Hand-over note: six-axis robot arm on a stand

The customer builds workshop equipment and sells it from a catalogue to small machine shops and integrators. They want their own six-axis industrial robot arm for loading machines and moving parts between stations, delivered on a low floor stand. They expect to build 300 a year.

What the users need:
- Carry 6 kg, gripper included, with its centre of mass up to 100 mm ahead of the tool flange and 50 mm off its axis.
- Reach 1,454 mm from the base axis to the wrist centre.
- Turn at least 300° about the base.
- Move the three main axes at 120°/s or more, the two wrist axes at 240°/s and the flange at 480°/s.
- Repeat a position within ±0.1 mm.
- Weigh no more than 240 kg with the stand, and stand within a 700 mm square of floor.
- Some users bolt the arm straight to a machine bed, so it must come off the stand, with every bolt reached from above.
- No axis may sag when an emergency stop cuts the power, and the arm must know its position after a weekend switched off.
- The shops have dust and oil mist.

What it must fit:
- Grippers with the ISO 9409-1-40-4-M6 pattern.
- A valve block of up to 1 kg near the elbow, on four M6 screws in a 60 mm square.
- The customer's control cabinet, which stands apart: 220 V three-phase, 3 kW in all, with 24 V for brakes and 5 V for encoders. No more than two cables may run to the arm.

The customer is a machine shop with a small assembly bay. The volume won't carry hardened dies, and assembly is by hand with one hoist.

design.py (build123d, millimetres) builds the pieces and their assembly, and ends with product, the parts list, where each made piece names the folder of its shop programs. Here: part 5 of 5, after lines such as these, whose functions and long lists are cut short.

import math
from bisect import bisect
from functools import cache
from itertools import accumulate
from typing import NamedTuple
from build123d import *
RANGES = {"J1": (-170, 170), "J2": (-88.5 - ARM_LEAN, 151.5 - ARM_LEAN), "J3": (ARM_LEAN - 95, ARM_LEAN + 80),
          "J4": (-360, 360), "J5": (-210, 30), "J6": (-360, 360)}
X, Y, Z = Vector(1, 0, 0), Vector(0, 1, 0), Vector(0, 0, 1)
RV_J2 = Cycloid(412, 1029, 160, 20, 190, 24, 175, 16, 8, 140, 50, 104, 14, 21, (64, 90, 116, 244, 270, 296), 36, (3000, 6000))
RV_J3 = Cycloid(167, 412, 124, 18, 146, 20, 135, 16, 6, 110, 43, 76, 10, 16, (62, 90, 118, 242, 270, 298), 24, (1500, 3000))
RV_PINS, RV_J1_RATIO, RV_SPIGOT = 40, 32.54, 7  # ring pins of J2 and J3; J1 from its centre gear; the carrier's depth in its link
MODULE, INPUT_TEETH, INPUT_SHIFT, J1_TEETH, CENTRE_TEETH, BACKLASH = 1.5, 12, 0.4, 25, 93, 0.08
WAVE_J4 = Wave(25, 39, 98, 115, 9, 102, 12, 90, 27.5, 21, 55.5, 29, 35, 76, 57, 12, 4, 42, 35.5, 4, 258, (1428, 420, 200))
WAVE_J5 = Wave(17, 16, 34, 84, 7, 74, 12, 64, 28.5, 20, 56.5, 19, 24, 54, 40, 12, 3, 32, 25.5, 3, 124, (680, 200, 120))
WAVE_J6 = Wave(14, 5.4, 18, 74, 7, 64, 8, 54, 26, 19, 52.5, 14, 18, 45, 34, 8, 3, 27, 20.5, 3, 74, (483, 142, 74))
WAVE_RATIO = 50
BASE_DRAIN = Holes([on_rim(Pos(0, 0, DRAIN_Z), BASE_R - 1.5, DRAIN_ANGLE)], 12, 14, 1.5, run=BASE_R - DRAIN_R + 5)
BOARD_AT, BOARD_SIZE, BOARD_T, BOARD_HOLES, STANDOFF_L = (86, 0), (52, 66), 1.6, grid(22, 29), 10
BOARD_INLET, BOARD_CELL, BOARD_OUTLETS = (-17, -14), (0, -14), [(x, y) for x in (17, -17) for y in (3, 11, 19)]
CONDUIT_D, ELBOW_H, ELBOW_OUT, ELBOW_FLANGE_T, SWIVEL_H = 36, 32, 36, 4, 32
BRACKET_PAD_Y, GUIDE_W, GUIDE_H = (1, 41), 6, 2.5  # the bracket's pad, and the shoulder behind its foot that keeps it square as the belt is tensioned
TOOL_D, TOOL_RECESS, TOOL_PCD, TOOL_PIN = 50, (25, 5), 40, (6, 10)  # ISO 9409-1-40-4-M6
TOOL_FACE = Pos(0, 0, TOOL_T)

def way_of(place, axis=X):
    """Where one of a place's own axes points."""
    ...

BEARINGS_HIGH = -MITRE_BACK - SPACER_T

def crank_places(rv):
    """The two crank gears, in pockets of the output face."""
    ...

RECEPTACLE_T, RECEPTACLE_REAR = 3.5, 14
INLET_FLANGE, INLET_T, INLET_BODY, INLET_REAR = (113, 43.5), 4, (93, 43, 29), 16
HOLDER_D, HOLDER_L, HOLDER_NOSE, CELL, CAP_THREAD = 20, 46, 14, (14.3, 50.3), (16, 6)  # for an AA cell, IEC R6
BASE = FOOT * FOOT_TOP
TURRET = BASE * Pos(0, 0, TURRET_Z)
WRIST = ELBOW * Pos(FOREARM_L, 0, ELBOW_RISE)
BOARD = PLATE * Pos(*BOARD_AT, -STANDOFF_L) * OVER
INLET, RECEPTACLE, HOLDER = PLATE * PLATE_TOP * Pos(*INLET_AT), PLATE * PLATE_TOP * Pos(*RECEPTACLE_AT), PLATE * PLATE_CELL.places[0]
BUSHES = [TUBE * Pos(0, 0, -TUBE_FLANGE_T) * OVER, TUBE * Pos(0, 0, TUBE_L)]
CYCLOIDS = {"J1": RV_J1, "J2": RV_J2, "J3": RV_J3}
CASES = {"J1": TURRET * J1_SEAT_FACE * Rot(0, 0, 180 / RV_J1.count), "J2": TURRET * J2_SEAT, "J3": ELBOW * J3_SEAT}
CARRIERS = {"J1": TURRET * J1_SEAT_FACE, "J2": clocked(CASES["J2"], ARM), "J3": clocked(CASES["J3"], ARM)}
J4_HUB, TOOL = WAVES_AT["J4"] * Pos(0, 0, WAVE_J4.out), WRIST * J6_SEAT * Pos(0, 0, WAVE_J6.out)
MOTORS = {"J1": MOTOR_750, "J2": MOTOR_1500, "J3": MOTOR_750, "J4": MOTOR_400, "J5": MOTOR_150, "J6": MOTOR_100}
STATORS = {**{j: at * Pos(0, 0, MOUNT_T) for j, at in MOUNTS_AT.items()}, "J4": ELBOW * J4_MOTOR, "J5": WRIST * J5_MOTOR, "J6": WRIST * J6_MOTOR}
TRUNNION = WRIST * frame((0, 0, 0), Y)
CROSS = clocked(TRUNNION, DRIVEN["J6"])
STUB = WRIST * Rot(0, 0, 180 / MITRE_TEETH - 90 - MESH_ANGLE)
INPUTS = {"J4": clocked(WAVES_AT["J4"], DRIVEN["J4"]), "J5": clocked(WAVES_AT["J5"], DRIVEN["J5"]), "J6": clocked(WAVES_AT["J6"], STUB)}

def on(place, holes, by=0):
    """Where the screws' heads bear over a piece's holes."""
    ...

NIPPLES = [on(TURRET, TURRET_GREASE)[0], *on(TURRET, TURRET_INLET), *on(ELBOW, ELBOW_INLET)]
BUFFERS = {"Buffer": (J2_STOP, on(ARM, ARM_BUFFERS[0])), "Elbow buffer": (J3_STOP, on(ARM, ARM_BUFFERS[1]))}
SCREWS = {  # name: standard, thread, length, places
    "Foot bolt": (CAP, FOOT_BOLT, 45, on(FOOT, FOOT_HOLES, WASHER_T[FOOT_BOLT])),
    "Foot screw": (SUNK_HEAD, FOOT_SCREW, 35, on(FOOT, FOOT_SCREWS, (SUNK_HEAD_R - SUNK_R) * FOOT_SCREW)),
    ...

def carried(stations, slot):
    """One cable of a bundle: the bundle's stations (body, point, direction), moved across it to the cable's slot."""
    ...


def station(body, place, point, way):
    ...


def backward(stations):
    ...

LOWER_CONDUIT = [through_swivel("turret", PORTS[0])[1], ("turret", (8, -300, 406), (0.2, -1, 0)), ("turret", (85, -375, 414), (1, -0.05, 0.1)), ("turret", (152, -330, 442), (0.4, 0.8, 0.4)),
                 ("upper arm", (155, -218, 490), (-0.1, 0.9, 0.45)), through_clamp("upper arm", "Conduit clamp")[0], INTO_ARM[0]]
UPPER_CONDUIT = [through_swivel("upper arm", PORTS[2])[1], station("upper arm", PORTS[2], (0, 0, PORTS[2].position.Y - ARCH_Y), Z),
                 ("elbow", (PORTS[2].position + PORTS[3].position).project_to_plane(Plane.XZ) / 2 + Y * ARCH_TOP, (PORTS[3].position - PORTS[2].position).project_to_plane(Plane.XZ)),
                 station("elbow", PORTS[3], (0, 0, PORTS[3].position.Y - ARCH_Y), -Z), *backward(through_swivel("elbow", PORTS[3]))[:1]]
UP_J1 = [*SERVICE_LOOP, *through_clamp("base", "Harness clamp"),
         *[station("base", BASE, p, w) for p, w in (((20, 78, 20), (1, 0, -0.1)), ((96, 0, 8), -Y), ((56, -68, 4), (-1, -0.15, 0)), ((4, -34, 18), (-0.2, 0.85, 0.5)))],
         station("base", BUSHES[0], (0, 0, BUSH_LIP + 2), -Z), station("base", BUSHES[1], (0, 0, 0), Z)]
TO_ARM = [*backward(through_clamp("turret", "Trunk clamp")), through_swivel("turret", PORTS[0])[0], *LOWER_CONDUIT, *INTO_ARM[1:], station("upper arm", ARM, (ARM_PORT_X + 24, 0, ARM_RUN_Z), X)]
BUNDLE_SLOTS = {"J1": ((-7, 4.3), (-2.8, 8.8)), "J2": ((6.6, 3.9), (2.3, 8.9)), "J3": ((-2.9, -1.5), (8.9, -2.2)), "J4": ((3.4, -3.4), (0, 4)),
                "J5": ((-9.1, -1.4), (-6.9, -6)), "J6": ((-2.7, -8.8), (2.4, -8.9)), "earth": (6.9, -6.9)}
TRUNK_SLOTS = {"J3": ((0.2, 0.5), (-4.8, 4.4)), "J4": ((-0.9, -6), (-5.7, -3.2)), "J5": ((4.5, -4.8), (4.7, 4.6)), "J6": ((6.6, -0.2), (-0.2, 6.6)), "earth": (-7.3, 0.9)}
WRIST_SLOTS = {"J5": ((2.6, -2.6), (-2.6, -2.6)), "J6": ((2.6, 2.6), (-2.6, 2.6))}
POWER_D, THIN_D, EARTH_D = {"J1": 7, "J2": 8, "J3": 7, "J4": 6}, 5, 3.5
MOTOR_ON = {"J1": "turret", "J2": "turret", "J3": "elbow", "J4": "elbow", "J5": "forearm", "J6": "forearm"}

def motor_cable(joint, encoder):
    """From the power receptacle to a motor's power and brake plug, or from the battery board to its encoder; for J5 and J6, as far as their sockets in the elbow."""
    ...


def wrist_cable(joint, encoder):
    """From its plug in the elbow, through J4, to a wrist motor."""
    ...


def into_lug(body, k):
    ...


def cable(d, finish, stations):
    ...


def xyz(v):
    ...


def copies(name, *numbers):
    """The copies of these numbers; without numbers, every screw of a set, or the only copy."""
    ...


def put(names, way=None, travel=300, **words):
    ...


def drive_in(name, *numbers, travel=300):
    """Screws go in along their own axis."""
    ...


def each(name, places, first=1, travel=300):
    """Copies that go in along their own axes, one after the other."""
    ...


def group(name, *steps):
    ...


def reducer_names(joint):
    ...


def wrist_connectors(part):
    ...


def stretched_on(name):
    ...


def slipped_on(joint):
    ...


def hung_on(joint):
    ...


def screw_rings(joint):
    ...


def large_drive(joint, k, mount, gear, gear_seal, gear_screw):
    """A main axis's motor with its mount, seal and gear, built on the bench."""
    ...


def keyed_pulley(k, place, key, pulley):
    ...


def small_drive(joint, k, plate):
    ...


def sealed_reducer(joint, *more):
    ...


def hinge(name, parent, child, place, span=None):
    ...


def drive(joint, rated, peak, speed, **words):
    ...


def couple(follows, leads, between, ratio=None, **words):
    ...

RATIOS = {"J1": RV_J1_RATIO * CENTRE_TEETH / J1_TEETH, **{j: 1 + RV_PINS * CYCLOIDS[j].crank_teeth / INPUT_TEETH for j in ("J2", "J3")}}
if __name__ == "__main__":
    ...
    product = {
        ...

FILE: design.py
        "joints": [
            hinge("J1", "base", "turret", TURRET, RANGES["J1"]),
            hinge("J2", "turret", "upper arm", CASES["J2"], RANGES["J2"]),
            hinge("J3", "upper arm", "elbow", CASES["J3"], RANGES["J3"]),
            hinge("J4", "elbow", "forearm", J4_HUB, RANGES["J4"]),
            hinge("J5", "forearm", "wrist", TRUNNION, RANGES["J5"]),
            hinge("J6", "wrist", "flange", TOOL, RANGES["J6"]),
            *[hinge(f"{j} rotor", MOTOR_ON[j], f"{j} rotor", at) for j, at in STATORS.items()],
            hinge("J1 centre gear", "turret", "J1 centre gear", TURRET),
            *[hinge(f"{j} crank {k}", "upper arm", f"{j} crank {k}", CARRIERS[j] * at) for j in ("J2", "J3") for k, at in enumerate(crank_places(CYCLOIDS[j]), 1)],
            hinge("J4 input", "elbow", "J4 input", INPUTS["J4"]),
            hinge("J5 input", "forearm", "J5 input", INPUTS["J5"]),
            hinge("J6 input", "wrist", "J6 input", INPUTS["J6"]),
            hinge("cross shaft", "wrist", "cross shaft", CROSS * Pos(0, 0, BEARINGS_HIGH)),
        ],
        "couples": [
            couple("J1 centre gear", "J1", ["J1 centre gear", "J1 reducer carrier"], -RV_J1_RATIO, unit=True),
            couple("J1 rotor", "J1 centre gear", ["J1 pinion", "J1 centre gear"], -CENTRE_TEETH / J1_TEETH),
            *[couple(f"{j} rotor", j, [f"Input gear-{k}", f"{j} crank gear-1"], way * RATIOS[j], planet=True) for j, k, way in (("J2", 1, 1), ("J3", 2, -1))],
            *[couple(f"{j} crank {k}", f"{j} rotor", [f"{j} crank gear-{k}", f"Input gear-{gear}"], -RV_PINS / RATIOS[j], planet=True) for j, gear in (("J2", 1), ("J3", 2)) for k in (1, 2)],
            *[couple(f"{j} input", j, [f"{j} reducer input", f"{j} reducer output"], way * WAVE_RATIO, unit=True) for j, way in (("J4", -1), ("J5", 1), ("J6", -1))],
            couple("J4 rotor", "J4 input", ["J4 motor pulley", "J4 pulley"], belt="J4 belt-1"),
            couple("J5 rotor", "J5 input", ["Motor pulley-1", "J5 pulley"], belt="J5 belt-1"),
            couple("cross shaft", "J6 input", ["Right mitre gear", "Left mitre gear"], 1),
            couple("J6 rotor", "cross shaft", ["Motor pulley-2", "Shaft pulley"], belt="J6 belt-1"),  # this belt passes J5, so the controller adds J5's turn to the motor's
        ],
        # Rated: the lesser of the reducer's rating and the motor's torque x ratio x 0.8 (0.7 through a strain wave unit). The motors of J4 and J5 bring
        # 2.29 and 0.77 N m to their units, which take about 0.56 and 0.27 N m to turn; their ratings at full speed ask 262 of 400 W and 134 of 150 W.
        "drives": [drive("J1", 230, 690, 138), drive("J2", RV_J2.rated, RV_J2.peak, 138), drive("J3", 154, RV_J3.peak, 223),
                   drive("J4", WAVE_J4.rated, WAVE_J4.peak, 270), drive("J5", WAVE_J5.rated, WAVE_J5.peak, 337), drive("J6", WAVE_J6.rated, WAVE_J6.peak, 540, **{"with": "J5"})],
        "tools": [{"on": "Tool flange-1", "at": xyz((TOOL * TOOL_FACE).position), "payload_kg": 6}],
        # The control cabinet stands apart; its two cables end on the receptacles. Its stop buttons drop the drives' contactors and the brake rail,
        # and each drive guards its motor against overload.
        # Rails: 220 V three-phase from six servo drives (J2 8 A, 24 A peak; J1 and J3 4.2 A, 13 A peak; J4 2.8 A, 8.4 A peak; J5 1.4 A; J6 1.1 A);
        #        24 V, 3 A for the brakes, one relay output each; 5 V, 0.9 A for the encoders; 3.6 V from the cell on the battery board, which keeps their counts.
        #        The cell is changed from outside, with the cabinet on.
        # Each motor: one black cable from the power receptacle (U, V, W, earth, two brake cores; 1.5 mm2 to J2, 0.75 to J1 and J3, 0.5 to J4, 0.3 to J5 and J6),
        #        and one green cable from the battery board (5 V, 0 V, cell, a data pair, screen) to its encoder; all are robot cable for 360 degrees a metre.
        # Each of the 36 cores has a contact of its own: J2's phases and earth 40 A, those of J1 and J3 16 A, those of J4 to J6 and the brakes 10 A.
        #        The contacts are crimped on the bench, pass every opening, and click into their modules last. All leads have a service loop behind
        #        the connector plate: it is wired drawn out by 120 mm, and the harness clamp is closed through its window.
        # Earth: 2.5 mm2 from the receptacle's frame to the base's casting, and from there to the upper arm; the other links have it by their motors' cables.
        # The cables of J5 and J6 part at four plugs behind the elbow's rear cover; the forearm comes off, and the J4 belt is changed, without the harness.
        "cables": [
            cable(CONDUIT_D, "#1c1c1e plastic", LOWER_CONDUIT),
            cable(CONDUIT_D, "#1c1c1e plastic", UPPER_CONDUIT),
            *[motor_cable(j, encoder) for j in MOTORS for encoder in (False, True)],
            *[wrist_cable(j, encoder) for j in WRIST_SLOTS for encoder in (False, True)],
            cable(6, "green rubber", [station("base", RECEPTACLE, (-7, 12, -RECEPTACLE_REAR), -Z), station("base", BOARD, (BOARD_INLET[0] - 20, BOARD_INLET[1], 21), X), station("base", BOARD, (*BOARD_INLET, BOARD_T), -Z)]),
            cable(3, "red rubber", [station("base", HOLDER, (0, 0, -HOLDER_L), -Z), station("base", BASE, (-66, 128, 45), (1, -0.1, 0)), station("base", BASE, (50, 150, 42), X), station("base", BOARD, (*BOARD_CELL, BOARD_T), -Z)]),
            cable(EARTH_D, "yellow rubber", [station("base", INLET, (38, 0, -INLET_REAR), -Z),
                                             *[station("base", BASE, p, w) for p, w in (((60, 112, 70), (1, -0.4, 0)), ((122, 50, 56), -Y), ((76, 24, 50), (-1, 0.4, 0)), ((14, 86, 62), (-1, 0, 0.3)))], into_lug("base", 0)]),
            cable(EARTH_D, "yellow rubber", [*backward([into_lug("base", 1)]), station("base", BASE, (-44, 112, 70), (-1, 0.4, -0.15)), *carried(UP_J1, BUNDLE_SLOTS["earth"]),
                                             *carried(TO_ARM, TRUNK_SLOTS["earth"]), into_lug("upper arm", 2)]),
        ],
        "order": [
            group("riser", put("Riser plate"), put(copies("Riser leg", 1, 2, 3, 4), -Z), put(copies("Riser rail", 5, 6, 7, 8), -Z), put(copies("Riser rail", 1, 2, 3, 4), -Z), put(copies("Riser foot", 1, 2, 3, 4), -Z),
                  put(copies("Weld nut", 1, 2, 3, 4), -Z), put(copies("Foot dowel", 1, 2), Z)),
            sealed_reducer("J1", put("Link dowel-1", -Z), put(["Centre bearing inner ring", "Centre bearing outer ring"], Z)), sealed_reducer("J2"), sealed_reducer("J3"),
            group("cable tube", put("Cable tube"), stretched_on("Tube O-ring"), *each("Tube bush", BUSHES)),
            group("base", put("Base"), put(screw_rings("J1"), Z), drive_in("Deck plug"), *each("Drain plug", on(BASE, BASE_DRAIN))),
            group("pedestal", put("Turret"), put("Tube seal", -Z), put("@J1 reducer", -Z), drive_in("J1 case screw"),
                  put("@base", -Z), drive_in("J1 carrier screw"), put("@cable tube", -Z), drive_in("Tube screw"), put("Harness clamp", -Z),
                  put(copies("Earth lug", 1, 2), -Z), put(copies("Earth washer", 1, 2), -Z), drive_in("Earth screw", 1, 2),
                  put("Foot plate", -Z), drive_in("Foot screw")),
            put("@riser"), put("@pedestal", Z), put(copies("Foot washer", 1, 2, 3, 4), Z), drive_in("Foot bolt"),
            group("stop pin", put("Stop pin"), put("Stop sleeve", -Z)),
            put("@stop pin", Z), drive_in("Stop pin screw"), drive_in("Ledge screw"),
            *[put(name, path=[xyz(Z * 12), xyz(Vector(-22, side * 14)), xyz(Z * 300)]) for name, side in (("Trunk clamp", 1), ("Branch clamp", -1))],
            *large_drive("J1", 1, "Motor mount 80-1", "J1 pinion", "Pinion seal", "Pinion screw"),
            *each("Grease nipple", NIPPLES[:2]), drive_in("Vent screw", 1), put("@J1 drive", Z), drive_in("J1 mount screw"), put("Cable gland-1", Y),
            put("@J2 reducer", -Y), drive_in("J2 case screw"),
            group("upper arm", put("Upper arm"), *[step for name, (_, places) in BUFFERS.items() for step in each(name, places, travel=60)], put(copies("Link dowel", 2, 3), Y),
                  put(screw_rings("J2") + screw_rings("J3"), Y), put("Arm clamp", Y), put("Earth lug-3", Y), put("Earth washer-3", Y), drive_in("Earth screw", 3)),
            put("@upper arm", -Y), put("J2 load plate", -Y), drive_in("J2 output screw"), drive_in("Vent screw", 2), put("Conduit clamp", -Y),
            *large_drive("J2", 2, "Motor mount 100", "Input gear-1", "Input gear seal-1", "Input gear screw-1"),
            put("@J2 drive", Y), drive_in("J2 mount screw"),

            small_drive("J4", 1, "J4 bracket"),
            group("J4 reducer", put(reducer_names("J4")), put("J4 pulley", -X), drive_in("J4 pulley screw")),
            group("elbow", put("Elbow housing"), put("@J3 reducer", -Y), drive_in("J3 case screw"), *each("Grease nipple", NIPPLES[2:], 3), put("Cable gland-2", Y),
                  put("Elbow clamp", path=[xyz(X * 58), xyz(Y * 30), xyz(Z * 300)]), put("Wrist clamp-1", Z),
                  put(wrist_connectors("socket"), -X), put("@J4 drive", path=[xyz(Z * (GUIDE_H + 0.5)), xyz(-X * 300)]), put(copies("Bracket washer", 1, 2), Z), drive_in("Bracket screw"),
                  hung_on("J4"), put("@J4 reducer", X), drive_in("J4 case screw")),
            put("@elbow", Y), put("J3 load plate", -Y), drive_in("J3 output screw"), drive_in("Vent screw", 3),
            *large_drive("J3", 3, "Motor mount 80-2", "Input gear-2", "Input gear seal-2", "Input gear screw-2"),
            put("@J3 drive", Y), drive_in("J3 mount screw"),
            group("forearm", put("J4 hub"), put("Cable liner", X), drive_in("Liner screw"), put("Tube dowel-1", X), put("Forearm tube", X), drive_in("Hub screw")),
            put("@forearm", X), drive_in("J4 output screw"),

            group("stub", put("Stub shaft"), stretched_on("Stub O-ring")),
            group("J6 reducer", put(reducer_names("J6")), put("J6 case O-ring", Z), put("@stub", Z), drive_in("Stub screw"),
                  put("Gear spacer-2", Z), put("Mitre key-2", way_of(STUB), 60), put("Left mitre gear", Z), put("Mitre washer-2", Z), drive_in("Mitre screw", 2)),
            group("trunnion", put("Bearing carrier"), put(["Wrist bearing inner ring", "Wrist bearing outer ring"], Y), stretched_on("Trunnion O-ring"),
                  *[put([f"Shaft bearing {ring} ring-{k}" for ring in ("inner", "outer")], -Y) for k in (1, 2)], put("Circlip", -Y), put("Cross shaft", -Y), put("Shaft seal", -Y), put("Gear spacer-1", Y),
                  put("Mitre key-1", way_of(CROSS), 60), put("Right mitre gear", Y), put("Mitre washer-1", Y), drive_in("Mitre screw", 1), *keyed_pulley(4, CROSS, "Pulley key-3", "Shaft pulley")),
            small_drive("J5", 2, "Motor plate-1"), small_drive("J6", 3, "Motor plate-2"),
            group("wrist body", put("Wrist body"), put(["J5 inner O-ring", "J5 outer O-ring"], Y), drive_in("Grease plug")),
            group("wrist", put("Wrist housing"), put("@wrist body", X), put(reducer_names("J5"), Y), drive_in("J5 case screw"), drive_in("J5 output screw"),
                  put("@J6 reducer", -Z), put("Zero ring", -Z), drive_in("J6 case screw"),
                  put("@trunnion", path=[xyz(-Y * 6), xyz(-Y * 300)], lead=157, at=xyz(WRIST.position)),  # the spiral teeth turn into mesh
                  drive_in("Trunnion screw"), put("Sight plug", X), put("J5 pulley", Y), drive_in("J5 pulley screw"),
                  put("@J5 drive", Y), put(copies("Motor plate washer", 1, 2, 3), Y), drive_in("Motor plate screw", 1, 2, 3), slipped_on("J5"),
                  put("@J6 drive", -Y), put(copies("Motor plate washer", 4, 5, 6), -Y), drive_in("Motor plate screw", 4, 5, 6), slipped_on("J6"),
                  put("Tool flange", -Z), drive_in("Flange screw"), put("Tube dowel-2", -X), put("Wrist clamp-2", -X)),
            put("@wrist", X), *each("Collar screw", SCREWS["Collar screw"][3], travel=200),

            put(["Conduit fitting", *copies("Conduit swivel", 1, 2, 3)], -Y), drive_in("Fitting screw"), put(wrist_connectors("plug"), -X),
            group("connectors", put("Connector plate"), put(["Power receptacle", "Encoder receptacle", "Cell holder"], Y), drive_in("Inlet screw"), drive_in("Receptacle screw"),
                  put(copies("Standoff", 1, 2, 3, 4), -Y), drive_in("Standoff screw"), put("Battery board", -Y), drive_in("Board screw")),
            put("Plate gasket", Y), put("@connectors", Y), drive_in("Plate screw"), put("Cell", Y), put("Cell cap", Y),
            put("Hood gasket", Z), put("Turret hood", Z), drive_in("Hood screw"), put("Arm gasket", Y), put("Arm cover", Y), drive_in("Arm cover screw"), put(copies("Eye bolt", 1, 2), Z),
            put("Rear gasket", -X), put("Rear cover", -X), drive_in("Rear cover screw"), put("Elbow lid", Z), drive_in("Lid screw"), drive_in("Pad plug"),
            *[step for k, way in ((1, -Y), (2, Y)) for step in (put(f"Wrist gasket-{k}", way), put(f"Wrist cover-{k}", way), drive_in("Wrist cover screw", *range(6 * k - 5, 6 * k + 1)))],
        ],
        "show": [
            {"move": {"J1": -60, "J2": 35, "J3": 5, "J5": -40, "J6": 90}, "seconds": 1.2},
            {"move": {"J2": 52, "J3": 2, "J5": -54}, "seconds": 0.6},
            {"move": {"J1": 0, "J2": -10, "J3": -15, "J4": 90, "J5": -130, "J6": -180}, "seconds": 1.4},
            {"move": {"J1": 115, "J2": 25, "J3": 25, "J4": 0, "J5": -50, "J6": 0}, "seconds": 1.4},
            {"move": {"J1": 0, "J2": 0, "J3": 0, "J5": 0}, "seconds": 1.4},
        ],
        "stands": False,
        "mounted": copies("Riser foot", 1, 2, 3, 4),
        "spec": {"grams": 197000, "volts": 220, "watts": 3000, "mates": [["Tool flange-1", f"PCD {TOOL_PCD}"]]},
    }
